One of our integrators fits out heavy fabrication shops and keeps asking for a big tilt-and-turn welding positioner, so that the welder always has the seam lying flat. I'd like us to design one, about ten a year, each going to one customer's site. It has to carry 25 t with the work's centre of gravity up to 300 mm off the table face and 250 mm off the turning axis. Rate it at 165 kN m for tilting and 70 kN m for turning. It loads with the table level, tips forward to at least 120 degrees and turns endlessly either way. The full tilt should take no more than two and a half minutes. Turning should reach 0.25 rpm, but also go slowly enough to weld a 2 m round seam at 300 mm a minute.

Workpieces have bases up to 1.8 m square, and customers clamp them with M36 T-bolts to DIN 787 in 42 mm slots to DIN 650. The bay is 4.5 m long and 3 m wide, and the empty table has to sweep inside that. With the table level, its face can't be higher than 2.4 m, because hook height is short. The floor is good concrete and we may drill it. Some sites have only a 10 t crane to set the machine down with.

Power is 400 V three-phase from a 32 A socket, with 13 kW for the drives. The machine also has to bring 1,000 A of welding current back from the table. Expect grinding dust and spatter. The operator must be able to stand clear of the load. If the power fails the load stays where it is, and nothing moves again until someone resets it on purpose.

---

**What 25 t asks of the two axes**

The load weighs 245 kN. The 165 kN m rating limits its distance from the tilt axis to 165/245 = 0.67 m, so the table face must lie close to that axis. With deck, slewing ring and table stacked over the axis, the face lies 288 mm above it. The load's centre is then √(588² + 250²) = 639 mm out and asks 157 kN m. The table, estimated at 1.7 t, adds about 4. Turning with the table upright asks 245 × 0.25 = 61 kN m.

I take 135 degrees of tilt. That brings a fillet on the underside of a flange up into the flat position, which 120 would not.

**A table that passes between its own feet**

A table on one side arm would leave the other side open. With the arm 0.8 m from the middle, though, it puts 196 kN m of bending into one housing before any offset. I hang the table in a cradle between two pivots instead.

The table is 2,000 mm square with corners clipped by 130, so it sweeps 2,651 mm. Skids outside that sweep would make the machine 3.3 m wide, too much for the bay. They stand inside it, 1,230 mm apart, and the table's corners dip between and over them. This sets the axis height: 586 mm of skid, 1,209 mm of corner radius at the skid's inner edge, and about 10 mm of clearance make 1,805 mm.

With the load hanging ahead of the toes, the machine can't be trusted to stand free. Four M20 resin anchors hold the skids' rear ends. At a peak moment of 220 kN m, with the machine's own weight ignored, each takes (220 − 245 × 0.34)/11.6 = 12 kN, where 11.6 m is the sum of their distances from the toes.

Each skid is a welded girder on two channels. With the load off to one side and everything on the toes, one skid takes about 200 kN there. Carried by the girder alone, that is 230 kN m at the foot bolts' holes, or about 125 MPa in S355. Ahead of the first packer between girder and channels, the two channels carry it by themselves: 200 × 0.42 = 84 kN m, or 138 MPa.

**Tilting: a chain laid on the drum**

Hydraulic cylinders are the obvious alternative. On a 0.4 m crank the lever shrinks to 0.15 m at the ends of 135 degrees. The load still asks 145 kN m at full tilt, so the cylinders would push about 950 kN, and a leaking seal would let the load creep. Toothed sectors would work, but cutting and hardening two at 1.57 m pitch diameter is poor work for ten machines.

So the cradle is a half drum with a triplex roller chain, ANSI 120H-3, drawn tight on each rim as a ready-made row of hardened pins. At 783 mm radius the rated torque is 105 kN a side. Each chain is drawn up to 70 kN first. Even if the whole drive force added to that, 547 kN of breaking load is 3.1 times the pull at the rated torque and 2.6 times at the peak.

Two sprockets of 20 teeth share each chain, at 53 kN each. Roller pressure is estimated at up to 1,840 MPa. One sprocket would raise it by √2, to 2,600. Cone clamping sets let each sprocket be turned home against its rollers before it is locked, so all four really share.

**From motor to drum**

In each side a pinion drives two bull gears, 89:32. One cross shaft joins both pinions, so the chains can't run apart. In its middle sits a double worm reducer, 40 × 10. In all: 6.456 × 89/32 × 400 = 7,182:1.

A 7.5 kW motor limited to 56 N m gives 56 × 7,182 × 0.42 = 169 kN m from rest and 221 when running at 55% efficiency. The reducer then carries about 13 kN m, against 10 rated and 16 peak. At 1,450 rpm the drum moves 1.21 degrees a second. The rated load reflects at most 165,000/7,182 = 23 N m to the motor, and the spring brake holds 100.

The sprockets overhang their main bearings by 110 mm, which bends the shafts by 5.9 kN m, 60 MPa at 100 mm diameter. Spherical roller bearings accept the slope.

**Pivots that let cables through**

With the load off to one side, a pivot sees at most about 300 kN, chain reaction included. The pin is 90 mm with a 50 mm bore and reaches 34 mm from its boss to the bearing's middle: 10.2 kN m over 64,700 mm³ is 158 MPa, easy for 42CrMo4. The spherical plain bearing is rated 1,370 kN. The turn motor's cable passes through one pin and a welding return through each, so they only twist.

**Turning, and getting 1,000 A off the table**

The table sits on a four-point slewing ring with inside teeth. At full tilt the ring sees 245 × 0.707 × (0.48 + 0.25) = 126 kN m plus 173 kN of pull, or about 25 kN on the hardest pulled of its 24 M20 screws.

A 17-tooth pinion, a worm-planetary gearbox and a 5.5 kW motor give 4,892:1. At 30 N m that starts 70 kN m at 48% efficiency. The slow seam needs 0.048 rpm, a motor speed of 234 rpm, so this motor has a separate fan.

Endless turning rules out a cable to the table. Four sprung brushes of 250 A bear on a copper disc under the hub, in an insulated holder. Two cables of 185 mm² take 500 A each. They are of equal length, so the control side has a spare loop that must not be cut off.

**Plate work for ten a year**

No casting pays at this volume. Skids, housing, cradle and table are mostly cut plate and sawn bar, MAG welded, and all but the skids are stress-relieved. Only then are bores, ring seats and rims machined. The table is a 111 mm box. Its 25 mm face comes as four quarters that meet in the T-slots, so each fits a 1.5 m wide sheet. Shafts are tempered 42CrMo4. Sprockets and pinions are case-hardened 16MnCr5.

**Controls and dust**

A pendant on a long lead keeps the operator clear. A safety relay cuts both inverters and drops the brakes, and restarts only by a spring-return switch. Limit switches mark level, upright and full tilt, with final limits at both ends and solid stops one degree beyond the range. A filter fan and a door gasket keep dust out of the cabinet. A 20 kVA autotransformer stands on one skid.

**Assembly and service**

Each side's gears are built on the bench between two plates, lowered through the roof hatch, set to the chain's radius and dowelled. The reducer follows. The cradle is craned in, the pins are pushed in from outside and the chains are wound on. The table is bolted on next, then come the brush gear, the electrics and the covers. With the belly cover off, the brush gear comes out downward. The roof cover weighs about 43 kg, too much for one fitter, so it has two tabs on top for a crane's hooks. On site the anchors are set first and the machine is lowered over them.

**Check against the brief**

- 25 t, 165 kN m: met when running, at 221. Starting is to be tested, since 169 rests on an assumed 42%.
- 70 kN m turning: starting is to be tested, as there is almost no margin. The stated load needs 61.
- Tilt of 120 degrees: the table reaches 135, and a 1.8 m base kept square to the machine passes 120. Missed with that base turned: if the work is over 200 mm high, its corner strikes a skid at about 108 degrees, and with the base 50 mm off centre at about 100. Endless turning: met up to 100. The tilt axis must rise to 2,020 mm: with the base set 50 mm off centre, its corner is 1,171 mm out at the skid's inner edge and at 120 degrees reaches (1,171 + 113 × 0.5)/0.866 = 1,417 mm down over the nose plate's top, which lies 113 mm ahead of the axis and 592 high. Beyond 120 a limit switch must stop the tilt unless a key frees it for smaller work. Still to be worked out are the taller housing, with the reducer's bed, side box, rear eyes and cable ways moved to suit, and the places of that switch, its cam and its key.
- Full tilt in 150 s: met, 112 s. Turning at 0.25 rpm: met, 0.30.
- Slow seam: speed within reach. Steadiness to be tested, since there is no encoder.
- 1.8 m bases, M36 clamps: the slots can be reached with bolts through the base, or with the base set diagonally on the table. Set square, it covers the slots. DIN 650 is missed: it wants lips about 42 mm thick and the face is 25, so a T-bolt's neck of about 34 stands proud and keeps the nut from clamping. The lips must be thickened by 17 mm, with strips welded under the face between slot and ribs; that leaves 59 mm of height for the bolt's head.
- Bay of 4.5 × 3 m: met, 4.05 × 2.65 m with the empty table sweeping.
- Face under 2.4 m: met, 2,093 mm, and 2,308 with the axis raised.
- 10 t crane: about 8 t estimated, to be weighed. The two eyes are at the rear, so the front needs slings, and the table overhangs the skids' noses. The front therefore hangs by the level table. Two lifting nuts M36 on T-bolts come in the box. They go into the two slots that are turned to lie along the tilt axis, each 400 mm from the middle, with their rings in line with the slings, never across them. Both slings hang from the ends of a lifting beam 0.8 m long, which itself hangs by its middle, so the nuts pull alike. Without it, slings of slightly unequal length could put nearly the whole front on one nut. The centre of gravity is estimated at 0.65 m behind that axis and the rear eyes are 2.0 m behind it, so the nuts take 8 × 1.35/2.0 = 5.4 t. With the hook at least 1.5 m over the table the slings lean less than 30 degrees and pull up to 2.7/0.87 = 3.1 t each, against 3.3 rated. That margin rests on estimates, so it isn't shown until the machine is weighed and its centre found; above 3.3 t it needs stronger lifting points. With the axis raised the hook must reach 2.3 + 1.5 + 0.1 = 3.9 m, the last to lift the machine over its anchors, and the buyer must say whether it does. Slots, ring and pivots already hold 173 kN of pull at full tilt.
- 400 V, 13 kW: met, 7.5 + 5.5 = 13. 32 A: not shown. At their torque limits the motors take 17 + 10 = 27 A, but the inverters' distorted mains current, the brakes and the 24 V supply must be added up before release.
- 1,000 A return: met by rating; heating to be tested, and so is stray current through the slewing ring, which isn't insulated from the table.
- Dust and spatter: filters and gasket fitted, to be tested. The chains lie open to both, and covers or wipers for them are still to be designed.
- Operator clear, load held, deliberate reset: provided, to be proven at commissioning.

Weak spots: the machine must not be loaded before it is anchored. It leaves the works with the table level, two slots turned along the tilt axis for the lifting nuts, and its plug padlocked in a cover, which the fitter takes off only when the anchors are tight; level, the load stays 340 − 250 = 90 mm inside the toes. The table's corners pass the nose plates by only 9 mm until the axis is raised, so no weld bead may stand proud there. Roller pressure is high and needs a life test.

The model below has neither the higher axis, nor the switch at 120 degrees, nor the thicker lips. All three hold up release. The lifting nuts, their T-bolts, the plug's cover and the chains' covers or wipers aren't in it yet either.

design.py (build123d, millimetres) builds the pieces and their assembly, and ends with product, the parts list, where each made piece names the folder of its shop programs. Its other words: bodies: what moves as one, the first standing still; joins: how the copies of a body hold; joints: a tree, each at 0 in the pose drawn; stops: copies that meet at the end of a range; couples: gears, screws, belts and cables; cables: drawn only; order: each copy with the way it comes from, and how far; show: about six seconds of the product at work; stands: false if it is held, hung or bolted down; mounted: what a wall, door or bench holds; beside: lies by the product; in_place: wound, tied or threaded where it sits; carries: the load of its use; yearly: how many are made in a year; spec: the ratings, loads, sizes and flows of such a product; turn: leaves its place by turning; drives: what moves each axis; tools: tool points with their payload; unit: two parts of one bought reducer or screw; tolerances: datums, sizes and fits that matter, by piece. Part 1 of 4:

FILE: design.py
"""Two-axis welding positioner, 25 t: x runs along the tilt axis to the plain side, y to the rear."""
import math
from functools import cache

from build123d import *

# Stock plate
T3, T5, T6, T8, T10, T13, T16, T19, T25, T32, T38, T51, T76 = 3.04, 4.76, 6.35, 7.94, 9.53, 12.7, 15.88, 19.05, 25.4, 31.75, 38.1, 50.8, 76.2
FIT_UP = 0.6  # play of a boss in a cut hole
SIDES = (1, -1)  # plain side, control side


def polar(r, angle):
    return r * math.cos(math.radians(angle)), r * math.sin(math.radians(angle))


def circle_of(r, count, first=0):
    return [polar(r, first + 360 * k / count) for k in range(count)]


def corners_of(x, y):
    return [(i * x, j * y) for i in (-1, 1) for j in (-1, 1)]


# Axes
PIVOT_Z, FACE = 1805, 288  # tilt axis over the floor; table face over the tilt axis
TILT, TILT_RANGE, OVERRUN = 130, 135, 1

# Skids
SKID_X, SKID_W, SKID_FRONT, SKID_REAR = 780, 330, -340, 2695
RUNNER = dict(w=240, h=85, wall=12)
RUNNER_LONG, RUNNER_SHORT, DIAPHRAGM_IN = SKID_REAR - SKID_FRONT, 2650, 35
PAD_W, PAD_OUT, PADS_Y = 120, 6, (80, 1065, 2250)
ANCHOR_D, ANCHOR_IN, ANCHOR_H, FLOOR_WASHER = 22, (50, 35), 40, (21, 37, 3)  # four M20 floor anchors, 12 kN each at the peak tilting moment
BEAM_Z, WEB_H = RUNNER["w"] + T10, 298
WEB_Z = BEAM_Z + T19
SKID_TOP = WEB_Z + WEB_H + T19
TOE_Y, TAIL_Y, NOSE_LEAN, NOSE_L, NOSE_HOLE, NOSE_HOLE_AT = -285, 2675, 30, 384, 85, (62, 160)  # the nose plates end at the upper flange, under the path of the table's corners
BROW_Y = TOE_Y + (SKID_TOP - WEB_Z) * math.tan(math.radians(NOSE_LEAN))
FLANGE_HOLES = [(-90, 290), (90, 290), (-88, 2645), (0, 2645), (88, 2645)]
POST, POSTS_Y, VENT = dict(w=150, h=200, wall=8, r=16), (1045, 1340, 2385), 6
LUG, LUG_HOLE, LUG_Y = 115, 50, 1770

# Housing
CHEEK_X, INNER_X, WRAP, WRAP_R = 925, 715, T8, 20
INSIDE_X = CHEEK_X - T19
FOOT_W, FOOT_Y0, FOOT_Y1, FOOT_TOP = 325, 785, 2160, SKID_TOP + T19
FOOT_BOLTS = [(-130, 810), (75, 810), (-112, 2130), (78, 2130)]  # x outward from the skid's middle
NOSE_R, FRONT_Y, LIP_Y, RIDGE_Y, REAR_Y, ROOF_SLOPE, APRON_S, ROOF_SEAM = 135, 840, 860, 935, 2095, 29, 850, 1225
TOP_Z = PIVOT_Z + NOSE_R
SHOULDER_Z = TOP_Z - (REAR_Y - RIDGE_Y) * math.tan(math.radians(ROOF_SLOPE))
KNEE_Z = PIVOT_Z - NOSE_R * math.sqrt(2) - FRONT_Y
SHOULDER, RIDGE, KNEE = (REAR_Y, SHOULDER_Z, WRAP_R + WRAP), (RIDGE_Y, TOP_Z, WRAP_R + WRAP), (FRONT_Y, KNEE_Z, WRAP_R)
NOSE = (-NOSE_R * math.tan(math.radians(67.5)), TOP_Z, NOSE_R)
SEAM = (RIDGE_Y + polar(ROOF_SEAM, ROOF_SLOPE)[0], TOP_Z - polar(ROOF_SEAM, ROOF_SLOPE)[1])
APRON_TOP = ((APRON_S - NOSE_R) / math.sqrt(2), PIVOT_Z - (APRON_S + NOSE_R) / math.sqrt(2))
INNER_JAW, INNER_LEG, NOTCH_GAP, NOTCH_APEX = 1125, 915, 70, 520  # the inner cheek is open to the rear, for the tilt drive
HATCH_W, HATCH_S, COVER_W, COVER_S = 1480, (58, 1142), 1550, (16, 1182)
HATCH = [(680, HATCH_S[0], 60), (HATCH_W / 2, 500, 200), (HATCH_W / 2, HATCH_S[1], 30)]  # narrower at the ridge, so that the inner cheeks are welded to the roof all along
COVER_TABS_X = (-500, 500)  # two under the cover hang it on the hatch's lower edge, two on top take a crane's hooks
COVER_SCREWS = [(x, s) for x in (-758, -253, 253, 758) for s in (36, 1162)] + [(x, s) for x in (-758, 758) for s in (411, 787)]
FRONT_GUSSETS, FRONT_GUSSET_D, REAR_GUSSETS, REAR_GUSSET = (690, 785), 42, (622, 715, 810, 903), (55, 22, 145)
EYE_AT, EYE_R, EYE_HOLE, EYE_TOE, TAIL_HOLE_AT = (2003, 1453), 92, 90, 1825, (2128, 1245)
TIE, RAIL_AT = dict(w=60, h=60, wall=5, r=8), (1770, 1000)  # tie beam, and the rail that the cables are tied to
CONDUIT, CONDUIT_Y, CONDUIT_FALL, CONDUIT_R = dict(d=60.3, wall=2.9), (350, 1060), 675, 200  # carries the pivot's cables over the gears
CONDUIT_X = INSIDE_X - CONDUIT["d"] / 2
BED_BEAMS_Y, BED_W, BED_Y = (INNER_LEG, 1480), 480, (870, 1565)
BED_TOP = FOOT_TOP + RUNNER["w"] + T32
OCTAGON_AF, OCTAGON_SCREWS, SIGHT_HOLE = 265, circle_of(119, 4), 200
HOOK_L, HOOK_W, HOOKS = 100, 32, [(y, z, way) for y in (1360, 1690) for z, way in ((1310, 1), (750, -1))]
HOOD_W, HOOD_Y, HOOD_Z = 80, 1885, (1025, 1345)
LAMP, LAMP_X, LAMP_Z, LAMP_SCREW = (170, 125, 88), 425, 672, 73

# Rear wall, seen from behind: u to the right, v up
DOOR_AT, DOOR, DOORWAY_AT, DOORWAY, DOORWAY_R = (330, 992), (850, 460), (330, 1022), (800, 345), 35
DOOR_SCREWS, LOCKS, HINGES_U, HINGE_D, HINGE_L = [(-60, 780), (640, 780)], [(40, 828), (560, 828)], (0, 680), 16, 35
GASKET, GASKET_T, DOOR_OFF, STOP_DISC = (836, 446), 3, 2, (22.4, 60, 2)  # the door squeezes its gasket by a third
BUTTONS, BUTTON_HOLE, LABEL_AT, LABEL = [(325, 1110), (325, 1005), (325, 880)], 22.4, (325, 1162), (130, 32)
LABEL_SCREWS = [(LABEL_AT[0] + u, LABEL_AT[1]) for u in (-56, 56)]
PANEL_AT, PANEL = (-500, 997), (770, 390)
OPENING_AT, OPENING, OPENING_R = (-430, PANEL_AT[1]), (550, 310), 40  # the wall braces the cheeks, so its openings have wide corners and leave a post beside each
PANEL_SCREWS = [(PANEL_AT[0] + u, PANEL_AT[1] + v) for u in (-365, 0, 365) for v in (-175, 175)]
SWITCH_AT, SWITCH = (-215, 1035), (110, 150, 90)

# Tilt drive: each chain is drawn tight on its rim, and two pin sprockets share it; one pinion drives their bull gears, one cross shaft both pinions
PITCH, ROLLER, STRAND, LINK_IN, LINK_T, LINK_H, CHAIN_PIN = 38.1, 22.23, 48.87, 25.22, 5.6, 36, 11.11
DRUM_R, RIM, RIM_END, CHAIN_X, LINKS = 743, dict(w=22, h=150), 94.87, 585, 63  # the rims are cut true once the cradle is welded
CHAIN_R = DRUM_R + RIM["w"] + LINK_H / 2
LINK_ANGLE = 2 * math.degrees(math.asin(PITCH / 2 / CHAIN_R))
ROLLERS = [(k - LINKS / 2) * LINK_ANGLE for k in range(LINKS + 1)]
# One or two rollers of each of the three strands bear on each sprocket at all times.
SPROCKET_Z, TOOTH_W, TIP_R, SEAT_R, ROOT_GAP, ROLL_OUT = 20, 23.5, 138.5, 11.35, 0.5, 1.5  # the pitch point lies ROLL_OUT outside the pins, which blunts the flank's foot
CHAIN_RATIO = 360 / LINK_ANGLE / SPROCKET_Z
SPROCKET_R, FLANK_BREAKS = (CHAIN_R + ROLL_OUT) / CHAIN_RATIO, (2.5, 6.5, 12, 20)  # angles of roll at which the flank's arcs meet
SPUR_M, BULL_Z, SPUR_Z, BACKLASH, DRIVE_ANGLE = 6, 89, 32, 0.3, TILT_RANGE / 2
SPREAD, CENTRES = 11, SPUR_M * (BULL_Z + SPUR_Z) / 2  # the sprockets stand this angle to either side of the drive's middle line
SPROCKET_ANGLES, SPROCKET_ORBIT = (DRIVE_ANGLE + SPREAD, DRIVE_ANGLE - SPREAD), CHAIN_R + ROLL_OUT + SPROCKET_R  # upper, lower
BULL_HOLES, BULL_HOLE = circle_of(165, 6, 30), 110
FIXTURE_HOLE, BULL_FIXTURE, SPROCKET_FIXTURE, PINION_FIXTURE = 8.5, circle_of(220, 6), circle_of(88, 4, 45), circle_of(72, 4, 45)  # hold the wheels while they are milled


def from_pivot(r, angle):
    """(y, z) at an angle from straight down, toward the rear."""
    return polar(r, angle)[1], PIVOT_Z - polar(r, angle)[0]


MESH_ANGLE = math.degrees(math.asin(polar(SPROCKET_ORBIT, SPREAD)[1] / CENTRES))
CROSS_R = polar(SPROCKET_ORBIT, SPREAD)[0] + polar(CENTRES, MESH_ANGLE)[0]
SPROCKETS_AT, CROSS_AT = [from_pivot(SPROCKET_ORBIT, a) for a in SPROCKET_ANGLES], from_pivot(CROSS_R, DRIVE_ANGLE)
SPROCKET_TURNS = [a + 90 - (ROLLERS[0] + TILT - a) % LINK_ANGLE * CHAIN_RATIO for a in SPROCKET_ANGLES]
BULL_TURNS = [m + (180 + (m + 180) * SPUR_Z) % 360 / BULL_Z for m in (DRIVE_ANGLE - 90 - way * MESH_ANGLE for way in SIDES)]
# Each side's three shafts run in two plates, which are built up on the bench; sizes from the tilt axis, along the drive's middle line and across it
BORES, DRIVE_POSTS = [polar(SPROCKET_ORBIT, way * SPREAD) for way in SIDES] + [(CROSS_R, 0)], [(620, 0), (CROSS_R, 200), (CROSS_R, -200)]
DRIVE_BOLTS, DRIVE_DOWELS, DRIVE_DOWEL = [(885 + 50 * k, way * 340) for way in SIDES for k in range(4)], [(1010, way * 295) for way in SIDES], (16, 50)
DRIVE_PLATE = [(565, 35, 20), (770, 262, 60), (852, 300, 15), (852, 375, 15), (1068, 375, 15), (CROSS_R + 50, 235, 50), (CROSS_R + 115, 55, 60)]
BEARING_PLATE, PLATE_WINDOW = [(565, 35, 20), (860, 255, 70), (CROSS_R + 50, 250, 45), (CROSS_R + 90, 40, 40)], ([(1040, 0)], 150)
PLATE_FIXTURE = [(u, way * v) for u, v in ((740, 60), (1090, 170)) for way in SIDES]
SHAFT_BEARING, END_BEARING = (100, 150, 37), (55, 100, 31)  # sealed spherical roller 23020 and BS2-2211
DRIVE_X, BEARING_PLATE_X, FLOAT, LIP_D, SEAT_PLAY = INNER_X - T38, 845, 0.5, 88, 0.06  # the outer rings slide in their seats, between retainer and lip
SHAFT_X, COUPLING_X, SEAT_X, SPUR_X, SPUR_W, BULLS_X = 580, 578, 674, 735, 107, (737, 790)  # the two bull gears overlap, one beside the other
COLLAR_X, SPROCKET_W = DRIVE_X + SHAFT_BEARING[2], 2 * STRAND + TOOTH_W
SPROCKET_X, LOCKING = CHAIN_X - SPROCKET_W / 2, (100, 145, 65)  # keyless: each sprocket is set to its strands, turned home against its rollers and locked there
HUB_D, KEY, KEYWAY_R = 95, (25, 14, 9, 5.6), 0.6  # DIN 6885: width, height, depth in the shaft, depth in the hub
GEAR_KEY_L, COUPLING_KEY_L, REDUCER_KEY_L, PIN_KEY_L, CROSS_L = 70, 80, 280, 63, 2 * (COUPLING_X - 2)
GEAR_KEY_X = T51 - 2 - GEAR_KEY_L / 2  # from the gear's inner face; the shrink fit carries 9 kN m by itself, the keys only back it
COUPLING_KEY_X = (SEAT_X - SHAFT_X) / 2 + SHAFT_X - COUPLING_X  # from the coupling's joint
FLANGE_T, COUPLING_BOLTS, SET_SCREW_Z = 15, circle_of(91, 6), 84
RETAINER, WASHER_SCREWS, RETAINER_SCREWS = (208, 138), circle_of(26, 3, 90), circle_of(90, 4, 45)
BIG_WORM, SMALL_WORM, WORM_FOOT, REDUCER_H, REDUCER_BOLTS = 250, 130, 30, 460, corners_of(180, 160)
FOOT_SHIM = CROSS_AT[1] - REDUCER_H - BED_TOP
TILT_RATIOS, TURN_RATIOS = (40, 10), (36, 35)
LANTERN, MOTOR_BOLTS, TILT_MOTOR_L, TURN_MOTOR_L = 235, circle_of(132.5, 4, 45), 540, 500  # IEC 132 B5: flange 300, shaft 38 x 80
STOP, STOP_R = dict(w=90, h=60), 808  # the anchor plates land on two beams, which also keep hands from following the chain into the sprockets
SENSE_ANGLE, SENSE_R, CAMS = 70, 806, [(-150, 71), (-297, -20), (-230, -66)]  # cams for flat, upright and full tilt: x, angle
BRACKET_X, BRACKET_W, BRACKET_TOE, CAM, CAM_SCREWS = -215, 220, 45, (60, 40), (-18, 18)  # an end cam's edge meets its switch half a degree early, the drive's stopping way
SENSORS_APART, FINAL_LAG = 18, 12  # beside each end's switch stands a final limit, which the cam meets 0.9 degrees later
SENSORS_AT = [(CAMS[0][0] + SENSORS_APART, 0), (CAMS[1][0], 0), (CAMS[2][0] + SENSORS_APART, 0), (CAMS[0][0] - SENSORS_APART, FINAL_LAG), (CAMS[2][0] - SENSORS_APART, -FINAL_LAG)]
CAM_TAPS, SENSOR_SLOT = [[(x + dx, a) for dx in CAM_SCREWS] for x, a in CAMS], (42, 18.5)  # the slot sets the switch by 0.8 degrees each way

# Cradle, in its own frame: z is the table's axis
DECK_TOP, DECK_L, SECTOR_X, DECK_NOTCH = 65, 1470, 650, (20, 116)  # the notches give a way to the pivots' end plates
DECK_Z, DRUM_IN = DECK_TOP - T25, SECTOR_X - T32
SKIN_SEAM, SKIN_W = 62, 2 * DRUM_IN
FRONT_SKIN, REAR_SKIN = (DRUM_R, T5, -RIM_END, -SKIN_SEAM, SKIN_W), (DRUM_R, T5, SKIN_SEAM, RIM_END, SKIN_W)  # radius, thickness, from, to, width
BELLY, SEAM_STRIP = (DRUM_R, T5, 0.15 - SKIN_SEAM, SKIN_SEAM - 0.15, 2 * CHAIN_X - RIM["h"] - 3), (DRUM_R - T5, T8, SKIN_SEAM - 3.6, SKIN_SEAM + 2.4, SKIN_W)
BELLY_SCREWS = [(x, s * (SKIN_SEAM - 1.5)) for s in SIDES for x in (-480, -160, 160, 480)]
BELLY_DOWELS, BELLY_DOWEL = [(s * 320, SKIN_SEAM - 1.5) for s in SIDES], (10, 25)  # at its rear edge only: the cover hangs on them, and fits one way
TAB, TAB_HOLE, TABS = (65, 26), 14, [(x, a, turn) for x in (-445, 445) for a, turn in ((-15, 0), (28, 90))]
CROSS_WEB_Y, CROSS_WEB_H = 500, 260
CLEAT_X, CLEAT, CLEAT_GLANDS = 230, (-80, 35, -35), ((0, 0), (-48, 0))  # grips the cables, which twist over the metre from here to the conduit
GUARD, GUARD_H, GUARD_HOLE = (643, T3, -89.95, 89.95), 108, 25
ANCHOR_W, ANCHOR_Y, STUD_X, CLEVIS = RIM["h"], (620, 828), 30, (135, 34, 44)
END_PIN = (polar(CHAIN_R, ROLLERS[-1])[1], -polar(CHAIN_R, ROLLERS[-1])[0])
STUD_D, STUD_IN, STUD_L, STUD_NUT = 20, 28, 130, (30, 18)  # the studs draw each chain up to 70 kN, by nuts of class 12
FORK_SLOT, FORK_DEPTH, CLEVIS_PIN = 14.287, 22, 11.2
TONGUE_W = STRAND - FORK_SLOT

# Slewing ring and rotation drive
RING_R, RING_RACE, RING_Z, BALLS_Z, RING_TOP, RING_BOLTS = 625, 540, 72.5, 108, 139, circle_of(590, 24, 7.5)
RING_SEAT, TABLE_SEAT = (510, RING_RACE + 0.9, RING_Z - DECK_TOP, T13), (505, 530, 11, T16)  # radii of bore and pilot, heights of seat and pilot
TURN_M, RING_TEETH, PINION_Z, PINION_AT_Z, PINION_W, PINION_ANGLE = 14, 66, 17, 80, 85, 45  # 127 MPa of tooth force over width and module, 1,120 MPa on the flanks
PINION_ROOT = 7.5  # the teeth are milled with round roots
PINION_AT = polar(TURN_M * (RING_TEETH - PINION_Z) / 2, PINION_ANGLE)
SPLINE, SPLINE_PLAY = (10, 92, 102, 14), 0.06  # ISO 14: count, minor, major, width
GEARBOX_PILOT, GEARBOX_BOLTS, GEARBOX_WORM_Z, DECK_FIXTURE = 240, circle_of(150, 12, 15), -425, circle_of(300, 4)
RACE_NIPPLES = (60, 120, 240, 300)  # grease the balls, through holes in the guards
GREASE_TAPS, GREASE_DROP = [(0, -690), (0, -443)], 65  # a line under the deck leads from a nipple outside the guard to a nozzle at the ring's teeth
EARTH_HOLE, INSULATOR_D, INSULATOR_SCREWS, HOLDER_SCREWS = 186, 260, circle_of(113, 4, 45), circle_of(42, 2, 90)  # the brush gear comes out through the drum
LOCK_WASHER = (8.4, 15, 0.8)  # DIN 6798
WASHERS, DOWEL, DOWEL_AT = {8: (8.4, 24, 2), 10: (10.5, 30, 2.5), 16: (17, 30, 3)}, (8, 18), (36, 0)  # ISO 7093 and 7089; the dowel turns the earth disc
DOWEL_OUT, HUB_PROUD = 6, 6  # the hub's turned end stands proud of the welds and is left bare, as the earth disc's contact
BRUSH_R, BRUSH_D, BRUSH_L, POCKET, LUG_T = 64, 36, 90, 75, 1.5
RETURN_LUG, SHUNT_LUG = (17, 40, 8, 30, 30, 100), (8.4, 20, 4, 15, 14, 40)  # hole, width and thickness of the palm; diameter, start and end of the barrel
BRUSHES, SHUNT_SCREWS = circle_of(BRUSH_R, 4, 45), circle_of(BRUSH_R, 4)

# Table
TABLE, CLIP, CORE, BAND_IN = 2000, 130, T76, 3
TABLE_Z = FACE - T25 - CORE - T10
CORE_Z, CORNER_R = TABLE_Z + T10, (TABLE - CLIP) / math.sqrt(2)
SLOT_W, SLOT_R, CENTRE_D = 42, (128, 1235), 138  # T-slots DIN 650 42, for M36 bolts DIN 787
BOLT_R, HEAD_HOLE, BOLT_ANGLES = 587.5, 40, [55 + 10 * k for k in range(8)]
TABLE_BOLTS = [polar(BOLT_R, a + 90 * k) for k in range(4) for a in BOLT_ANGLES]
RING_FACE, WINDOW, WINDOW_R = TABLE_Z - TABLE_SEAT[2], (110, 68), 1210
RIB_GAP, RIB_START, SPACER_R, WELD_GAP = 68, 73, (545, 630), 3  # the ribs keep a bolt's head from turning
RIB_L = CORNER_R - BAND_IN - T13 - RIB_START
SHORT_RIB_L = TABLE / 2 - BAND_IN - T13 - SPACER_R[1]
MITRE = 22.5
EDGE_L, CORNER_L = (side - (2 * BAND_IN + T13) * math.tan(math.radians(MITRE)) for side in (TABLE - 2 * CLIP, CLIP * math.sqrt(2)))

# Electrics
CABINET, CABINET_AT, GLAND_PITCH = (830, 415, 235), (330, 1008), 155
RESISTOR, RESISTOR_X, RESISTOR_EAR = (440, 180, 120), 560, 235
EARTH_BOSS_AT, DOOR_BOSS_AT, PANEL_BOSS_AT, WALL_BOSS_AT = (155, 105), (450, 1165), (-600, 900), (-600, 790)  # earth studs, their faces left bare
MOUNT, MOUNT_SCREWS, SPACER_H = (770, 325), corners_of(370, 147), 12
INVERTER, BREAKER, CONTACTOR, SUPPLY, RELAY, TERMINALS = (140, 260, 165), (54, 90, 70), (55, 90, 95), (45, 115, 115), (45, 60, 60), (170, 45, 45)
SAFETY, SMALL_BREAKER = (45, 100, 120), (36, 90, 70)
INVERTERS_AT, BREAKER_AT, CONTACTOR_AT, SUPPLY_AT = [(-275, 0), (-115, 0)], (-8, -85), (144, 85), (86, 75)
SAFETY_AT, SUPPLY_BREAKER_AT, BRAKE_BREAKER_AT = (-12, 65), (37, 85), (206, 85)
RELAYS_AT, TERMINALS_AT, EAR, EAR_T = [(263, 95), (316, 95)], (107, -115), 8, 6
FAN_D, FAN_AT, FAN_SCREWS, FILTER = 160, (-195, CABINET[2] / 2), corners_of(80, 80), (200, 55)
FAN_WALLS = [Plane((FAN_AT[0], way * CABINET[1] / 2, FAN_AT[1]), x_dir=(1, 0, 0), z_dir=(0, way, 0)) for way in (-1, 1)]  # filtered air in below, out above the inverters
CARD, CARD_AT, CARD_HOLES, STANDOFF = (150, 100, 1.6), (270, -70), corners_of(69, 44) + [(0, -44), (14, 44)], 10
POLE = 5.08
CARD_TERMINALS = {"J1": (-52, 43, 180), "J2": (-9, 43, 180), "J3": (38, 43, 180), "J4": (-33, -43, 0), "J5": (33, -43, 0), "J6": (-68, 0, 270), "J7": (68, 0, 90)}  # middle, turn
BOX, BOX_AT, BOX_SCREWS, BOX_GLANDS = (280, 325, 146), (-780, 1232), corners_of(110, 125), (-50, 50)
BOX_RELAYS, BOX_TERMINALS, LID_SCREWS, SOCKET_AT = [(-40, 70), (30, 70)], (0, -60), corners_of(115, (325 - T10) / 2), (-100, 72)
CHEEK_GLANDS, TERMINAL_AT, TERMINAL_IN, TERMINAL_LUGS = [(1960, 1265), (2020, 700)], (1935, 1130), 30, (125, 208)
WINDOW_T, BOX_RIM = 4, 24
TRANSFORMER, TRANSFORMER_AT = (370, 280, 340), (785, 2310)
TRANSFORMER_BOLTS = [(-110, -95), (110, -95)]  # from under the flange
PLUG_AT, PENDANT_AT = (960, 3550), (-1450, 1750)

# Turned pieces: outside steps and bore steps as (diameter, length); but for cap and hub
PIVOT_BEARING, PIVOT_SHIM = (90, 130, 60, 50, 115), (90.2, 105, 4)  # spherical plain GE90: bore, outside, inner and outer width, sphere; the shims take up the weldments' widths
PIVOT_X, TRUNNION_X, PIN_END = INNER_X - PIVOT_SHIM[2] - PIVOT_BEARING[2] / 2, 707.5, 922
SHOULDER_X, END_PLATE_X = PIVOT_X - PIVOT_BEARING[3] / 2, PIVOT_X - PIVOT_BEARING[2] / 2
PIN_X = END_PLATE_X + FLOAT  # the end plate clamps the bearing's inner ring
PIVOT_BOSS = [(150, T19), (158, INSIDE_X - INNER_X - T19), (112, T19)], [(PIVOT_BEARING[0], CHEEK_X - INNER_X)]
TRUNNION = [(128, T32), (180, TRUNNION_X - SECTOR_X)], [(112, SHOULDER_X - DRUM_IN), (PIVOT_BEARING[1] - 0.04, TRUNNION_X - SHOULDER_X)]
PIVOT_PIN, END_PLATE_SCREWS = ([(PIVOT_BEARING[0] - 0.04, PIN_END - PIN_X)], []), circle_of(37, 4)
PIN_BORE, PORT, PORT_X, PIN_KEY_X, CAP_SCREWS = (50, 205), (95, 36), 808, 840, circle_of(32, 4)
PIVOT_CAP = [(89.8, CHEEK_X - PIN_END), (115, 22)], []
TIGHT, SNUG, SHRINK, COLLAR_D, NECK_D = 0.02, 0.02, 0.09, 112, 70  # a shaft over size in a bearing, under size in a sliding hub, over size in a shrunk one
JOURNAL, END_JOURNAL = SHAFT_BEARING[0] + 2 * TIGHT, (END_BEARING[0] + TIGHT, END_BEARING[2])
SPROCKET_SHAFTS = [([(LOCKING[0] - SNUG, DRIVE_X - SHAFT_X), (JOURNAL, SHAFT_BEARING[2]), (COLLAR_D, x - COLLAR_X), (HUB_D + SHRINK, T51), (NECK_D, BEARING_PLATE_X - x - T51), END_JOURNAL], []) for x in BULLS_X]
SPUR = [(HUB_D + TIGHT, SEAT_X - SHAFT_X), (JOURNAL, COLLAR_X - SEAT_X), (COLLAR_D, SPUR_X - COLLAR_X), (SPUR_M * (SPUR_Z + 2), SPUR_W), (NECK_D, BEARING_PLATE_X - SPUR_X - SPUR_W), END_JOURNAL], []
SPIGOT, POST_TAP = (50, 10), 38
DRIVE_POST = [(SPIGOT[0] - 0.05, SPIGOT[1]), (80, BEARING_PLATE_X - INNER_X), (SPIGOT[0] - 0.05, SPIGOT[1])], []
SPROCKET, GROOVE_D, GROOVE_R, LEAD_IN = ([(2 * TIP_R, SPROCKET_W)], [(LOCKING[1], SPROCKET_W)]), 202, 2.5, 1
GROOVES = [(k * STRAND + TOOTH_W, (k + 1) * STRAND) for k in (0, 1)]
PINION = [(TURN_M * (PINION_Z + 2), PINION_W)], [(SPLINE[1] + 0.1, PINION_W)]
HUB = [(130, T10 + HUB_PROUD), (160, CORE), (CENTRE_D - FIT_UP, T25 - 8)], [(50, 32), (17.5, T10 + CORE + T25 - 88), (27, 20 + HUB_PROUD), (95, 28)]
HUB_Z = TABLE_Z - HUB_PROUD
EARTH_DISC = [(190, 12), (49.9, 30)], []
HOLDER = [(44, 20), (176, POCKET)], []
HINGE_PIN, HINGE_EYE = ([(HINGE_D, HINGE_L), (7.8, HINGE_L + 5)], []), ([(HINGE_D, HINGE_L)], [(8, HINGE_L)])
HINGE_GROOVE = (6, 2 * HINGE_L + 1, 2 * HINGE_L + 1.75)  # DIN 6799 6
MOUNT_SPACER = [(20, SPACER_H)], []
SPRING_D, SPRING_WIRE, SPRING_COILS, SPRING_FREE = 35, 2.5, 7, 55  # 42 N on a new brush, 18 N on one worn by 15
SPRING_L = HUB_Z - EARTH_DISC[0][0][1] - BRUSH_L - DECK_Z

# ISO metric threads: pitch, tap drill, clearance hole
THREAD = {3: (0.5, 2.5, 3.4), 4: (0.7, 3.3, 4.5), 5: (0.8, 4.2, 5.5), 6: (1, 5, 6.6), 8: (1.25, 6.8, 9), 10: (1.5, 8.5, 11), 12: (1.75, 10.2, 13.5), 16: (2, 14, 17.5), 20: (2.5, 17.5, 22), 24: (3, 21, 26)}
SINK = {5: 11.2, 10: 22.4}  # countersinks for ISO 10642
TAP_M10, CAP_TAP, LID_TAP, DISC_TAP, LUG_TAP, HOLDER_TAP = 20, 20, 12, 28, 28, 16  # depths of blind threads
UP, DOWN = (Align.CENTER, Align.CENTER, Align.MIN), (Align.CENTER, Align.CENTER, Align.MAX)

# Faces that things are mounted on
CRADLE = Location((0, 0, PIVOT_Z), (TILT, 0, 0))
ROOF = Plane((0, RIDGE_Y, TOP_Z), x_dir=(1, 0, 0), z_dir=(0, *polar(1, 90 - ROOF_SLOPE)))
REAR = Plane((0, REAR_Y, 0), x_dir=(-1, 0, 0), z_dir=(0, 1, 0))
FRONT = Plane((0, FRONT_Y, 0), x_dir=(1, 0, 0), z_dir=(0, -1, 0))
CONTROL = Plane((-CHEEK_X, 0, 0), x_dir=(0, -1, 0), z_dir=(-1, 0, 0))


def across(x, y=0, z=0):
    """A plate that stands across the machine, from x toward +x."""
    return Plane((x, y, z), x_dir=(0, 1, 0), z_dir=(1, 0, 0)).location


def inboard(side, x, t):
    return across(side * (x + t / 2) - t / 2)


def outward(side, x, at, turn=0):
    """On an axis across the machine, with z toward that side."""
    return Plane((side * x, *at), x_dir=(0, *polar(1, turn)), z_dir=(side, 0, 0)).location


def on_drum(x, angle, r=DRUM_R):
    """On the drum at an angle from its lowest line, with z pointing out."""
    y, z = polar(1, angle - 90)
    return Plane((x, r * y, r * z), x_dir=(1, 0, 0), z_dir=(0, y, z))


def on(face, at, z=0):
    return (face.location if isinstance(face, Plane) else face) * Pos(*at, z)


def outline(corners):
    """A face through corners (x, y), rounded where one is (x, y, radius)."""
    points, spans = [Vector(*c[:2]) for c in corners], []
    for k, c in enumerate(corners):
        p = points[k]
        back, ahead = (points[k - 1] - p).normalized(), (points[(k + 1) % len(points)] - p).normalized()
        r, half = c[2] if len(c) > 2 else 0, math.radians(back.get_angle(ahead)) / 2
        run = r / math.tan(half)
        spans.append((p + back * run, p + (back + ahead).normalized() * (r / math.sin(half) - r), p + ahead * run) if r else (p,))
    edges = []
    for before, span in zip(spans[-1:] + spans, spans):
        edges += [Edge.make_line(before[-1], span[0])] + ([Edge.make_three_point_arc(*span)] if len(span) > 1 else [])
    face = Face(Wire(edges))
    return face if face.normal_at().Z > 0 else -face


def inset(corners, t):
    """The same run of corners, t further to the left."""
    points = [Vector(*c[:2]) for c in corners]
    lefts = [Vector(0, 0, 1).cross(b - a).normalized() for a, b in zip(points, points[1:])]
    return [(*tuple(p + (a + b) * (t / (1 + a.dot(b))))[:2], *(r - math.copysign(t, a.cross(b).Z) for r in c[2:])) for c, p, a, b in zip(corners, points, lefts[:1] + lefts, lefts + lefts[-1:])]


def folded(corners, t):
    """The section of a sheet that is folded along the corners and lies to their left."""
    return outline(corners + inset(corners, t)[::-1])


def arc_band(r0, r1, a0, a1):
    """Part of a ring, between angles from straight down."""
    inner, outer = ([polar(r, a - 90) for a in (a0, (a0 + a1) / 2, a1)] for r in (r0, r1))
    return Face(Wire([Edge.make_three_point_arc(*outer), Edge.make_line(outer[2], inner[2]), Edge.make_three_point_arc(*inner[::-1]), Edge.make_line(inner[0], outer[0])]))


def contour(steps, way, edge):
    """(r, z) along turned steps, with a lead-in chamfer on each open edge; way is 1 outside and -1 in a bore."""
    points, z = [], 0
    for k, (d, length) in enumerate(steps):
        for end, other in ((z, k - 1), (z + length, k + 1)):
            rise = way * (d - steps[other][0]) / 2 if 0 <= other < len(steps) else 2 * edge
            pair = [(d / 2 - way * edge, end), (d / 2, end + math.copysign(edge, k - other))] if rise > 1.5 * edge else [(d / 2, end)]
            points += pair if other < k else pair[::-1]
        z += length
    return points


def length_of(shape):
    return sum(length for _, length in shape[0])


def edge_of(shape):
    return 1 if shape[0][0][0] > 30 else 0.5


def half_section(shape):
    """The face that a turned piece is revolved from."""
    outer, bore = shape
    return Plane.XZ * outline(contour(outer, 1, edge_of(shape)) + (contour(bore, -1, edge_of(shape))[::-1] if bore else [(0, length_of(shape)), (0, 0)]))


def gear_gap(m, teeth, thin, tip=1.0, root=1.25, fillet=0):
    """Edges of the gap on +x between involute teeth of 20 degrees, thinned for backlash."""
    r, alpha = m * teeth / 2, math.radians(20)
    base, top, foot = r * math.cos(alpha), r + tip * m, r - root * m

    def half(radius):
        a = math.acos(min(base / radius, 1))
        return math.degrees((math.pi * m / 2 + thin) / (2 * r) - math.tan(alpha) + alpha + math.tan(a) - a)

    def involute(start):
        return [(q, half(q)) for q in (start + (top - start) * (k / 5) ** 1.5 for k in range(6))]

    if fillet:  # milled: radial under the base circle, then round
        low = math.sqrt(foot * (foot + 2 * fillet))
        floor, points = half(base) - math.degrees(math.atan(fillet / low)), involute(base)
    else:  # hobbed: the rounded corner of the hob's tooth traces the root
        nose = 0.2 * m
        deep = root * m - nose
        corner, points = math.pi * m / 4 + thin / 2 - deep * math.tan(alpha) - nose / math.cos(alpha), []
        for u in (share * deep / math.tan(alpha) for share in (0, 0.15, 0.38, 0.68, 1)):
            p = Vector(r - deep, u) + Vector(-deep, u).normalized() * nose
            points.append((p.length, math.degrees(math.atan2(p.Y, p.X) - (u - corner) / r)))
        floor, points = points[0][1], points[:-1] + involute(points[-1][0])

    def flank(way):
        edges = [Edge.make_spline([Vector(polar(q, way * a)) for q, a in points[::way]])]
        if fillet:
            centre, a, b, c = (Vector(polar(q, way * angle)) for q, angle in ((foot + fillet, floor), (foot, floor), (low, half(base)), points[0]))
            edges = [Edge.make_three_point_arc(*(a, centre + (a + b - centre * 2).normalized() * fillet, b)[::way]), Edge.make_line(*(b, c)[::way]), *edges]
        return edges[::way]

    return [*flank(-1), Edge.make_three_point_arc(*(polar(foot, way * floor) for way in (-1, 0, 1))), *flank(1)]


def toothed(gap, teeth, first=0):
    """The face of a wheel that has this gap all round."""
    step, tip = 360 / teeth, gap[-1] @ 1
    land = Edge.make_three_point_arc(tip, polar(tip.length, step / 2), (gap[0] @ 0).rotate(Axis.Z, step))
    return Face(Wire([edge.rotate(Axis.Z, first + k * step) for k in range(teeth) for edge in (*gap, land)]))


def gear_face(m, teeth, thin, *depths, **words):
    """The first tooth lies on +x."""
    return toothed(gear_gap(m, teeth, thin, *depths, **words), teeth, 180 / teeth)


def sprocket_gap():
    """Flank, root and flank of the pin-wheel gap on +x: each flank runs a roller's radius from the path of the chain's pins."""
    def flank(angle):
        pin = Vector(polar(SPROCKET_ORBIT, angle)) - Vector(polar(CHAIN_R, angle * (1 + 1 / CHAIN_RATIO)))
        return pin + (Vector(polar(SPROCKET_R, angle)) - pin).normalized() * SEAT_R

    breaks = [*FLANK_BREAKS, next(a / 50 for a in range(1000, 2500) if flank(a / 50).length > TIP_R + 0.05)]
    arcs = [[flank(a), flank((a + b) / 2), flank(b)] for a, b in zip(breaks, breaks[1:])]
    others = [[Vector(p.X, -p.Y) for p in arc[::-1]] for arc in arcs[::-1]]
    return [Edge.make_three_point_arc(*arc) for arc in (*others, (others[-1][-1], flank(0) - Vector(ROOT_GAP, 0), arcs[0][0]), *arcs)]


def spline_corners(play):
    """Corners of the straight-sided spline's teeth, whose tips are rounded in short steps."""
    count, minor, major, width = SPLINE
    tip = [(major / 2 + play - KEYWAY_R + x, width / 2 + play - KEYWAY_R + y) for x, y in (polar(KEYWAY_R, a) for a in (0, 30, 60, 90))] + [(minor / 2 - 1, width / 2 + play)]
    tooth = [(x, -y) for x, y in tip[::-1]] + tip
    return [tuple(Vector(p).rotate(Axis.Z, 360 * k / count))[:2] for k in range(count) for p in tooth]


def keyway_face(d, both):
    reach = d / 2 + KEY[3]
    return outline([(x, way * KEY[0] / 2, KEYWAY_R) for x, way in ((-reach * both, -1), (reach, -1), (reach, 1), (-reach * both, 1))])


def symmetric(half):
    """Corners on both sides of the x axis."""
    return [(x, -y, r) for x, y, r in half] + half[::-1]


def in_cheek(points):
    """(y, z) of points of the tilt drive's plates."""
    return [tuple(Vector(p).rotate(Axis.Z, DRIVE_ANGLE - 90) + Vector(0, PIVOT_Z))[:2] for p in points]


def holes(points, d):
    """Round holes for a sketch."""
    return [Face(Wire.make_circle(d / 2)).moved(Pos(*p)) for p in points]


def clear(d):
    return THREAD[d][2]


def blind_thread(d, deep):
    """What drill and tap take out below z = 0."""
    pitch, drill, _ = THREAD[d]
    return Solid.revolve(Plane.XZ * outline([(0, 0), (d / 2, 0), (d / 2, -deep), (drill / 2, -deep), (drill / 2, -deep - 3 * pitch), (0, -deep - 3 * pitch - 0.3 * drill)]), 360, Axis.Z)


def underside(points, z=0):
    return [Plane((*p, z), z_dir=(0, 0, -1)) for p in points]


def on_top(points, z):
    return [Pos(*p, z) for p in points]


def ears(size, at=(0, 0)):
    """The two fixing screws of a panel-mounted device."""
    return [(at[0], at[1] + way * (size[1] / 2 + EAR)) for way in SIDES]


def shifted(points, origin):
    return [(x - origin[0], y - origin[1]) for x, y in points]


MOUNTED = [*((INVERTER, at) for at in INVERTERS_AT), (BREAKER, BREAKER_AT), (CONTACTOR, CONTACTOR_AT), (SUPPLY, SUPPLY_AT), *((RELAY, at) for at in RELAYS_AT), (TERMINALS, TERMINALS_AT),
           (SAFETY, SAFETY_AT), (SMALL_BREAKER, SUPPLY_BREAKER_AT), (BREAKER, BRAKE_BREAKER_AT)]
MOUNT_TAPS = [p for size, at in MOUNTED for p in ears(size, at)]
CARD_TAPS = [(CARD_AT[0] + u, CARD_AT[1] + v) for u, v in CARD_HOLES]
BOX_TAPS = [p for at in BOX_RELAYS for p in ears(RELAY, at)] + ears(TERMINALS, BOX_TERMINALS)
BOX_FIXINGS = [(-BOX_AT[0] - u, BOX_AT[1] + v) for u, v in BOX_SCREWS]
SOCKET_SCREWS, SWITCH_SCREWS = [(-34, -34), (34, 34)], ears(SWITCH, SWITCH_AT)
SOCKET = Plane((BOX[0] / 2, *SOCKET_AT), x_dir=(0, 1, 0), z_dir=(1, 0, 0))
LAMP_SCREWS = [(s * LAMP_X + u, LAMP_Z) for s in SIDES for u in (-LAMP_SCREW, LAMP_SCREW)]
FLOOR_GLANDS = [(u, BOX[2] / 2) for u in BOX_GLANDS]
FAN_HOLES = [on(wall, p) for wall in FAN_WALLS for p in FAN_SCREWS]
CABINET_GLANDS = [(k * GLAND_PITCH, CABINET[2] / 2) for k in (-1, -0.5, 0, 1)]


# ---------------------------------------------------------------- stock shapes
def sawn(section, length):
    """A length of channel, box section or flat bar along z."""
    w, h, wall = section["w"], section["h"], section.get("wall")
    with BuildPart() as bar:
        with BuildSketch():
            if "r" in section:
                RectangleRounded(w, h, section["r"])
                RectangleRounded(w - 2 * wall, h - 2 * wall, section["r"] - wall, mode=Mode.SUBTRACT)
            elif wall:
                Rectangle(w, h, align=(Align.CENTER, Align.MIN))
                with Locations((0, wall)):
                    Rectangle(w - 2 * wall, h, align=(Align.CENTER, Align.MIN), mode=Mode.SUBTRACT)
            else:
                Rectangle(w, h)
        extrude(amount=length)
    return bar.part


def plain_plate(w, h, t, *groups, corner=0):
    """A rectangle of plate with groups of holes (points, diameter)."""
    with BuildPart() as plate:
        with BuildSketch():
            RectangleRounded(w, h, corner) if corner else Rectangle(w, h)
            for points, d in groups:
                add(holes(points, d), mode=Mode.SUBTRACT)
        extrude(amount=t)
    return plate.part


def cut_plate(corners, t, *groups):
    with BuildPart() as plate:
        with BuildSketch():
            add(outline(corners))
            for points, d in groups:
                add(holes(points, d), mode=Mode.SUBTRACT)
        extrude(amount=t)
    return plate.part


def turned(shape):
    with BuildPart() as piece:
        revolve(half_section(shape), Axis.Z)
    return piece.part


def drilled(places, d, depth):
    """Holes into the piece being built, from faces that look along each place's z."""
    with Locations(*places):
        Cylinder(d / 2, depth, align=DOWN, mode=Mode.SUBTRACT)


def bored(places, d, depth):
    """The same with a lead-in chamfer."""
    section = outline([(0, 0), (0, -depth), (d / 2, -depth), (d / 2, -LEAD_IN), (d / 2 + LEAD_IN, 0)])
    with Locations(*places):
        add(Solid.revolve(Plane.XZ * section, 360, Axis.Z), mode=Mode.SUBTRACT)


def grooved(d, z0, z1):
    """A circlip's groove in the shaft being built."""
    revolve(Plane.XZ * outline([(d / 2, z0), (d, z0), (d, z1), (d / 2, z1)]), Axis.Z, mode=Mode.SUBTRACT)


def key_seat(d, z, way=1):
    """The floor of a keyway in a shaft along z."""
    return Plane((way * (d / 2 - KEY[2]), 0, z), x_dir=(0, 0, 1), z_dir=(way, 0, 0))


def keyways(d, z, length, ways=SIDES):
    """Mills round-ended keyways into the shaft being built."""
    with BuildSketch(*(key_seat(d, z, way) for way in ways), mode=Mode.PRIVATE) as slots:
        SlotOverall(length, KEY[0])
    extrude(slots.sketch, 2 * KEY[1], mode=Mode.SUBTRACT)


# ---------------------------------------------------------------- skids
def anchor_holes(length):
    """Through both flanges, so that the runner serves either hand."""
    return [Plane((way * RUNNER["w"] / 2, ANCHOR_IN[0], length - ANCHOR_IN[1]), z_dir=(way, 0, 0)) for way in SIDES]


def channel(length):
    with BuildPart() as runner:
        add(sawn(RUNNER, length))
        drilled(anchor_holes(length), ANCHOR_D, RUNNER["wall"])
    return runner.part


@cache
def make_runner():
    return channel(RUNNER_LONG)


@cache
def make_short_runner():
    return channel(RUNNER_SHORT)


@cache
def make_bearer():
    # carries a packer's load across to the runners' webs
    x, z, tongue = SKID_W / 2 - RUNNER["wall"], RUNNER["w"] / 2 - RUNNER["wall"], SKID_W / 2 - RUNNER["h"] - 1
    return cut_plate([(-x, -z), (x, -z), (x, z), (tongue, z), (tongue, RUNNER["w"] / 2), (-tongue, RUNNER["w"] / 2), (-tongue, z), (-x, z)], T19)


@cache
def make_diaphragm():
    return plain_plate(SKID_W - 2 * RUNNER["wall"], RUNNER["w"] - 2 * RUNNER["wall"], T10)


@cache
def make_packer():
    return plain_plate(SKID_W + 2 * PAD_OUT, PAD_W, T10)


@cache
def make_lower_flange():
    return plain_plate(SKID_W, TAIL_Y - TOE_Y, T19)


@cache
def make_skid_web():
    return cut_plate([(TOE_Y, 0), (TAIL_Y, 0), (TAIL_Y, WEB_H), (TOE_Y + WEB_H * math.tan(math.radians(NOSE_LEAN)), WEB_H)], T13)


TRANSFORMER_HOLES = shifted(TRANSFORMER_BOLTS, (SKID_X - TRANSFORMER_AT[0], -TRANSFORMER_AT[1]))


def upper_flange(*groups):
    return cut_plate([(-SKID_W / 2, BROW_Y), (SKID_W / 2, BROW_Y), (SKID_W / 2, TAIL_Y), (-SKID_W / 2, TAIL_Y)], T19, (FLANGE_HOLES, 22), (FOOT_BOLTS, 20), *groups)


@cache
def make_plain_flange():
    return upper_flange((TRANSFORMER_HOLES, clear(16)))


@cache
def make_control_flange():
    return upper_flange()


VENT_AT = Plane((0, POST["h"] / 2, 30), z_dir=(0, 1, 0))


@cache
def make_post():
    with BuildPart() as post:
        add(sawn(POST, WEB_H))
        drilled([VENT_AT], VENT, POST["wall"])  # weld vent
    return post.part


@cache
def make_nose_plate():
    return plain_plate(SKID_W, NOSE_L, T13, ([(NOSE_HOLE_AT[0], NOSE_L / 2 - NOSE_HOLE_AT[1])], NOSE_HOLE))


@cache
def make_tail_plate():
    return plain_plate(SKID_W, SKID_TOP - BEAM_Z - 4, T13)


@cache
def make_lashing_lug():
    return cut_plate([(0, 0), (LUG, 0, 8), (LUG, LUG, 8), (0, LUG)], T32, ([(LUG / 2, LUG / 2)], LUG_HOLE))

# ---------------------------------------------------------------- housing
@cache
def make_foot_plate():
    x0 = -SKID_W / 2
    return cut_plate([(x0, FOOT_Y0), (x0 + FOOT_W, FOOT_Y0), (x0 + FOOT_W, FOOT_Y1), (x0, FOOT_Y1)], T19, (FOOT_BOLTS, clear(20)))


OCTAGON_TAPS = shifted(OCTAGON_SCREWS, [-c for c in CROSS_AT])


def cheek(*groups):
    return cut_plate([(FRONT_Y, FOOT_TOP), (REAR_Y, FOOT_TOP), SHOULDER, RIDGE, NOSE, KNEE], T19, ([(0, PIVOT_Z)], PIVOT_BOSS[0][2][0] + FIT_UP),
                     ([CROSS_AT], SIGHT_HOLE), (OCTAGON_TAPS, 8), *groups)


@cache
def make_plain_cheek():
    return cheek()


@cache
def make_control_cheek():
    return cheek((BOX_FIXINGS, 8), (CHEEK_GLANDS, 25), ([TERMINAL_AT], 36))


DOWNHILL = Vector(polar(1, -ROOF_SLOPE))  # the tilt drive slides in parallel to the roof


@cache
def make_inner_cheek():
    edge = inset([(INNER_JAW, TOP_Z - (INNER_JAW - RIDGE_Y) * math.tan(math.radians(ROOF_SLOPE))), RIDGE, NOSE, KNEE, (FRONT_Y, FOOT_TOP)], WRAP)
    upper, lower = (Vector(at) + DOWNHILL.rotate(Axis.Z, 90 * way) * NOTCH_GAP - DOWNHILL * 30 for at, way in zip(SPROCKETS_AT, SIDES))
    mouth = [tuple(p + DOWNHILL * ((y - p.X) / DOWNHILL.X))[:2] for p, y in ((lower, INNER_LEG), (upper, edge[0][0]))]
    notch = [mouth[0], (lower.X, lower.Y, NOTCH_GAP), (*from_pivot(NOTCH_APEX, DRIVE_ANGLE), 40), (upper.X, upper.Y, NOTCH_GAP), mouth[1]]
    return cut_plate([(INNER_LEG, FOOT_TOP), *notch, *edge], T19, ([(0, PIVOT_Z)], PIVOT_BOSS[0][0][0] + FIT_UP), (in_cheek(DRIVE_BOLTS), 20), (in_cheek(DRIVE_DOWELS), DRIVE_DOWEL[0]))


@cache
def make_stop_beam():
    return sawn(STOP, 2 * INNER_X)


CONDUIT_PATH = [(CONDUIT_Y[0], PIVOT_Z), (CONDUIT_Y[1], PIVOT_Z), tuple(Vector(CONDUIT_Y[1], PIVOT_Z) + DOWNHILL * CONDUIT_FALL)[:2]]


@cache
def make_conduit():
    with BuildPart() as conduit:
        with BuildLine(Plane.YZ) as path:
            FilletPolyline(*CONDUIT_PATH, radius=CONDUIT_R)
        with BuildSketch(Plane((0, *CONDUIT_PATH[0]), z_dir=(0, 1, 0))):
            Circle(CONDUIT["d"] / 2)
            Circle(CONDUIT["d"] / 2 - CONDUIT["wall"], mode=Mode.SUBTRACT)
        sweep(path=path.line)
    return conduit.part


@cache
def make_nose_band():
    with BuildPart() as band:
        extrude(Plane.YZ * folded([(LIP_Y, TOP_Z), NOSE, APRON_TOP], WRAP), (INSIDE_X - INNER_X) / 2, both=True)
    return band.part


@cache
def make_apron():
    with BuildPart() as apron:
        extrude(Plane.YZ * folded([APRON_TOP, KNEE, (FRONT_Y, FOOT_TOP)], WRAP), INSIDE_X, both=True)
        drilled([on(FRONT, p) for p in LAMP_SCREWS], 6, WRAP)
    return apron.part


@cache
def make_roof():
    with BuildPart() as roof:
        extrude(Plane.YZ * folded([SEAM, RIDGE, (LIP_Y, TOP_Z)], WRAP), INSIDE_X, both=True)
        with BuildSketch(ROOF):
            add(outline(HATCH + [(-x, s, r) for x, s, r in HATCH[::-1]]))
        extrude(amount=-WRAP, mode=Mode.SUBTRACT)
        drilled([on(ROOF, p) for p in COVER_SCREWS], 8, WRAP)
    return roof.part


@cache
def make_rear_wall():
    with BuildPart() as wall:
        extrude(Plane.YZ * folded([(REAR_Y, FOOT_TOP), SHOULDER, SEAM], WRAP), INSIDE_X, both=True)
        with BuildSketch(REAR):
            with Locations(DOORWAY_AT):
                RectangleRounded(*DOORWAY, DOORWAY_R)
            with Locations(OPENING_AT):
                RectangleRounded(*OPENING, OPENING_R)
            add(holes(DOOR_SCREWS + PANEL_SCREWS, 8) + holes(LOCKS, 12))
        extrude(amount=-WRAP, mode=Mode.SUBTRACT)
    return wall.part


@cache
def make_front_gusset():
    d = FRONT_GUSSET_D
    return cut_plate([(FRONT_Y - d, FOOT_TOP), (FRONT_Y, FOOT_TOP), (FRONT_Y, KNEE_Z - 12), (FRONT_Y - 9, KNEE_Z + 9), (FRONT_Y - d, KNEE_Z + d)], T13)


@cache
def make_rear_gusset():
    foot, top, high = REAR_GUSSET
    return cut_plate([(0, 0), (foot, 0), (top, high), (0, high)], T13)


@cache
def make_lifting_eye():
    slope = math.tan(math.radians(ROOF_SLOPE))
    toe = Vector(EYE_TOE, TOP_Z - (EYE_TOE - RIDGE_Y) * slope)
    reach = Vector(EYE_AT) - toe
    rise = math.atan2(reach.Y, reach.X) + math.asin(EYE_R / reach.length)
    edge = EYE_AT[0] + EYE_R + 6
    crown = (edge, toe.Y + (edge - toe.X) * math.tan(rise), EYE_R)
    tail = [(REAR_Y, SHOULDER_Z - 235), (REAR_Y + 12, SHOULDER_Z - 235), (REAR_Y + 52, SHOULDER_Z - 110), (REAR_Y + 72, SHOULDER_Z - 10, 20), (edge, SHOULDER_Z + 12, 13)]
    return cut_plate([(toe.X, toe.Y), SHOULDER, *tail, crown], T25, ([EYE_AT], EYE_HOLE), ([TAIL_HOLE_AT], 26))


@cache
def make_tie_beam():
    return sawn(TIE, 2 * INNER_X)


@cache
def make_cable_rail():
    return sawn(TIE, 2 * INSIDE_X)


RESISTOR_TAPS = [Plane((0, 0, INSIDE_X + s * RESISTOR_X + u), z_dir=(0, -1, 0)) for s in SIDES for u in (-RESISTOR_EAR, RESISTOR_EAR)]


@cache
def make_bed_beam():
    with BuildPart() as beam:
        add(sawn(RUNNER, 2 * INSIDE_X))
        drilled(RESISTOR_TAPS, 8, RUNNER["wall"])
    return beam.part


BED_TAPS = [(x, CROSS_AT[0] + y) for y, x in REDUCER_BOLTS]


@cache
def make_bed_plate():
    return cut_plate([(-BED_W / 2, BED_Y[0], 20), (BED_W / 2, BED_Y[0], 20), (BED_W / 2, BED_Y[1]), (-BED_W / 2, BED_Y[1])], T32, (BED_TAPS, 24))


BRACKET = Pos(0, 0, PIVOT_Z) * on_drum(0, SENSE_ANGLE, SENSE_R).location
SENSORS = [on(BRACKET, at, T6) for at in SENSORS_AT]


@cache
def make_switch_bracket():
    # hangs from the upper stop beam
    cos, sin = polar(1, SENSE_ANGLE + OVERRUN)
    head = (DECK_TOP - STOP["h"] + SENSE_R * cos) / sin
    left, right = BRACKET_X - BRACKET_W / 2, BRACKET_X + BRACKET_W / 2
    with BuildPart() as bracket:
        with BuildSketch():
            add(outline([(left, -head), (right, -head), (right, BRACKET_TOE, 8), (left, BRACKET_TOE, 8)]))
            with Locations(*SENSORS_AT):
                SlotOverall(*SENSOR_SLOT, rotation=90, mode=Mode.SUBTRACT)
        extrude(amount=T6)
    return bracket.part


@cache
def make_roof_cover():
    return plain_plate(COVER_W, COVER_S[1] - COVER_S[0], T3, (shifted(COVER_SCREWS, (0, sum(COVER_S) / 2)), clear(8)), corner=4)


@cache
def make_shaft_cover():
    with BuildPart() as cover:
        with BuildSketch():
            RegularPolygon(OCTAGON_AF / 2, 8, major_radius=False, rotation=22.5)
            add(holes(OCTAGON_SCREWS, clear(8)), mode=Mode.SUBTRACT)
        extrude(amount=T6)
    return cover.part


@cache
def make_cable_hook():
    with BuildPart() as hook:
        extrude(folded([(0, 0), (HOOK_L, 0, 14 + T10), (HOOK_L, HOOK_L)], T10), HOOK_W / 2, both=True)
    return hook.part


@cache
def make_terminal_hood():
    bend = REAR_Y - (HOOD_Z[1] - SHOULDER_Z) / math.tan(math.radians(ROOF_SLOPE))
    with BuildPart() as hood:
        extrude(folded([(REAR_Y - 8, SHOULDER_Z - 1), (bend, HOOD_Z[1] - 5, 8 + T5), (HOOD_Y, HOOD_Z[1] - 5, 8 + T5), (HOOD_Y, HOOD_Z[0])], T5), HOOD_W)
    return hood.part


@cache
def make_door():
    return plain_plate(*DOOR, T3, *((shifted(p, DOOR_AT), d) for p, d in ((DOOR_SCREWS, clear(8)), (LOCKS, clear(12)), (BUTTONS, BUTTON_HOLE), (LABEL_SCREWS, 3))), corner=4)


@cache
def make_door_gasket():
    with BuildPart() as gasket:
        with BuildSketch():
            RectangleRounded(*GASKET, 4)
            with Locations(*shifted([DOORWAY_AT], DOOR_AT)):
                RectangleRounded(*DOORWAY, 8, mode=Mode.SUBTRACT)
            add(holes(shifted(DOOR_SCREWS + LOCKS, DOOR_AT), clear(12)), mode=Mode.SUBTRACT)
        extrude(amount=GASKET_T)
    return gasket.part


@cache
def make_label_plate():
    return plain_plate(*LABEL, T3, (shifted(LABEL_SCREWS, LABEL_AT), clear(3)), corner=3)


@cache
def make_service_panel():
    return plain_plate(*PANEL, T3, (shifted(PANEL_SCREWS, PANEL_AT), clear(8)), (shifted(SWITCH_SCREWS, PANEL_AT), clear(5)), corner=4)


@cache
def make_hinge_pin():
    with BuildPart() as pin:
        revolve(half_section(HINGE_PIN), Axis.Z)
        grooved(*HINGE_GROOVE)
    return pin.part


@cache
def make_hinge_eye():
    return turned(HINGE_EYE)


def trough(w, deep, t):
    """The section of a sheet folded to a U, w wide outside, its back on y = 0."""
    return folded([(-w / 2, deep), (-w / 2, 0, 2.2 * t), (w / 2, 0, 2.2 * t), (w / 2, deep)], t)


def trough_end(w, deep, t):
    return inset([(-w / 2, deep), (-w / 2, 0, 2.2 * t), (w / 2, 0, 2.2 * t), (w / 2, deep)], t)


@cache
def make_cabinet():
    with BuildPart() as cabinet:
        extrude(Plane.YZ * trough(CABINET[1], CABINET[2], T3), CABINET[0] / 2, both=True)
        drilled(FAN_WALLS, FAN_D, T3)
        drilled(FAN_HOLES, clear(4), T3)
    return cabinet.part


@cache
def make_cabinet_end():
    return cut_plate(trough_end(CABINET[1], CABINET[2], T3), T6, (CABINET_GLANDS, 25))


@cache
def make_mounting_plate():
    return plain_plate(*MOUNT, T6, (MOUNT_SCREWS, clear(8)), (MOUNT_TAPS, 5), (CARD_TAPS, 3), corner=4)


@cache
def make_mount_spacer():
    with BuildPart() as spacer:
        revolve(half_section(MOUNT_SPACER), Axis.Z)
        drilled([Pos(0, 0, SPACER_H)], 8, SPACER_H)
    return spacer.part


@cache
def make_logic_card():
    return plain_plate(*CARD, (CARD_HOLES, 3.2))


@cache
def make_side_box():
    with BuildPart() as box:
        extrude(Plane.XZ * trough(BOX[0], BOX[2], T6), BOX[1] / 2, both=True)
        drilled([Pos(*p, T6) for p in BOX_SCREWS], clear(8), T6)
        drilled([Pos(*p, T6) for p in BOX_TAPS], 5, T6)
        drilled([on(SOCKET, p) for p in SOCKET_SCREWS], 5, T6)
        drilled([SOCKET], 40, T6)
    return box.part


LID_TAPS = [Plane((x, BOX[2], T10 / 2), z_dir=(0, 1, 0)) for x in sorted({x for x, _ in LID_SCREWS})]


def box_end(*groups):
    with BuildPart() as end:
        add(cut_plate(trough_end(BOX[0], BOX[2], T6), T10, *groups))
        with Locations(*LID_TAPS):
            add(blind_thread(4, LID_TAP), mode=Mode.SUBTRACT)
    return end.part


@cache
def make_box_top():
    return box_end()


@cache
def make_box_floor():
    return box_end((FLOOR_GLANDS, 25))


@cache
def make_box_window():
    # keeps fingers off the relays, which stay in view
    return plain_plate(BOX[0], BOX[1] + 6, WINDOW_T, (LID_SCREWS, clear(4)), corner=4)


@cache
def make_box_frame():
    with BuildPart() as frame:
        add(plain_plate(BOX[0], BOX[1] + 6, T3, (LID_SCREWS, clear(4)), corner=4))
        with BuildSketch():
            RectangleRounded(BOX[0] - 2 * BOX_RIM, BOX[1] - 2 * BOX_RIM, 4)
        extrude(amount=T3, mode=Mode.SUBTRACT)
    return frame.part
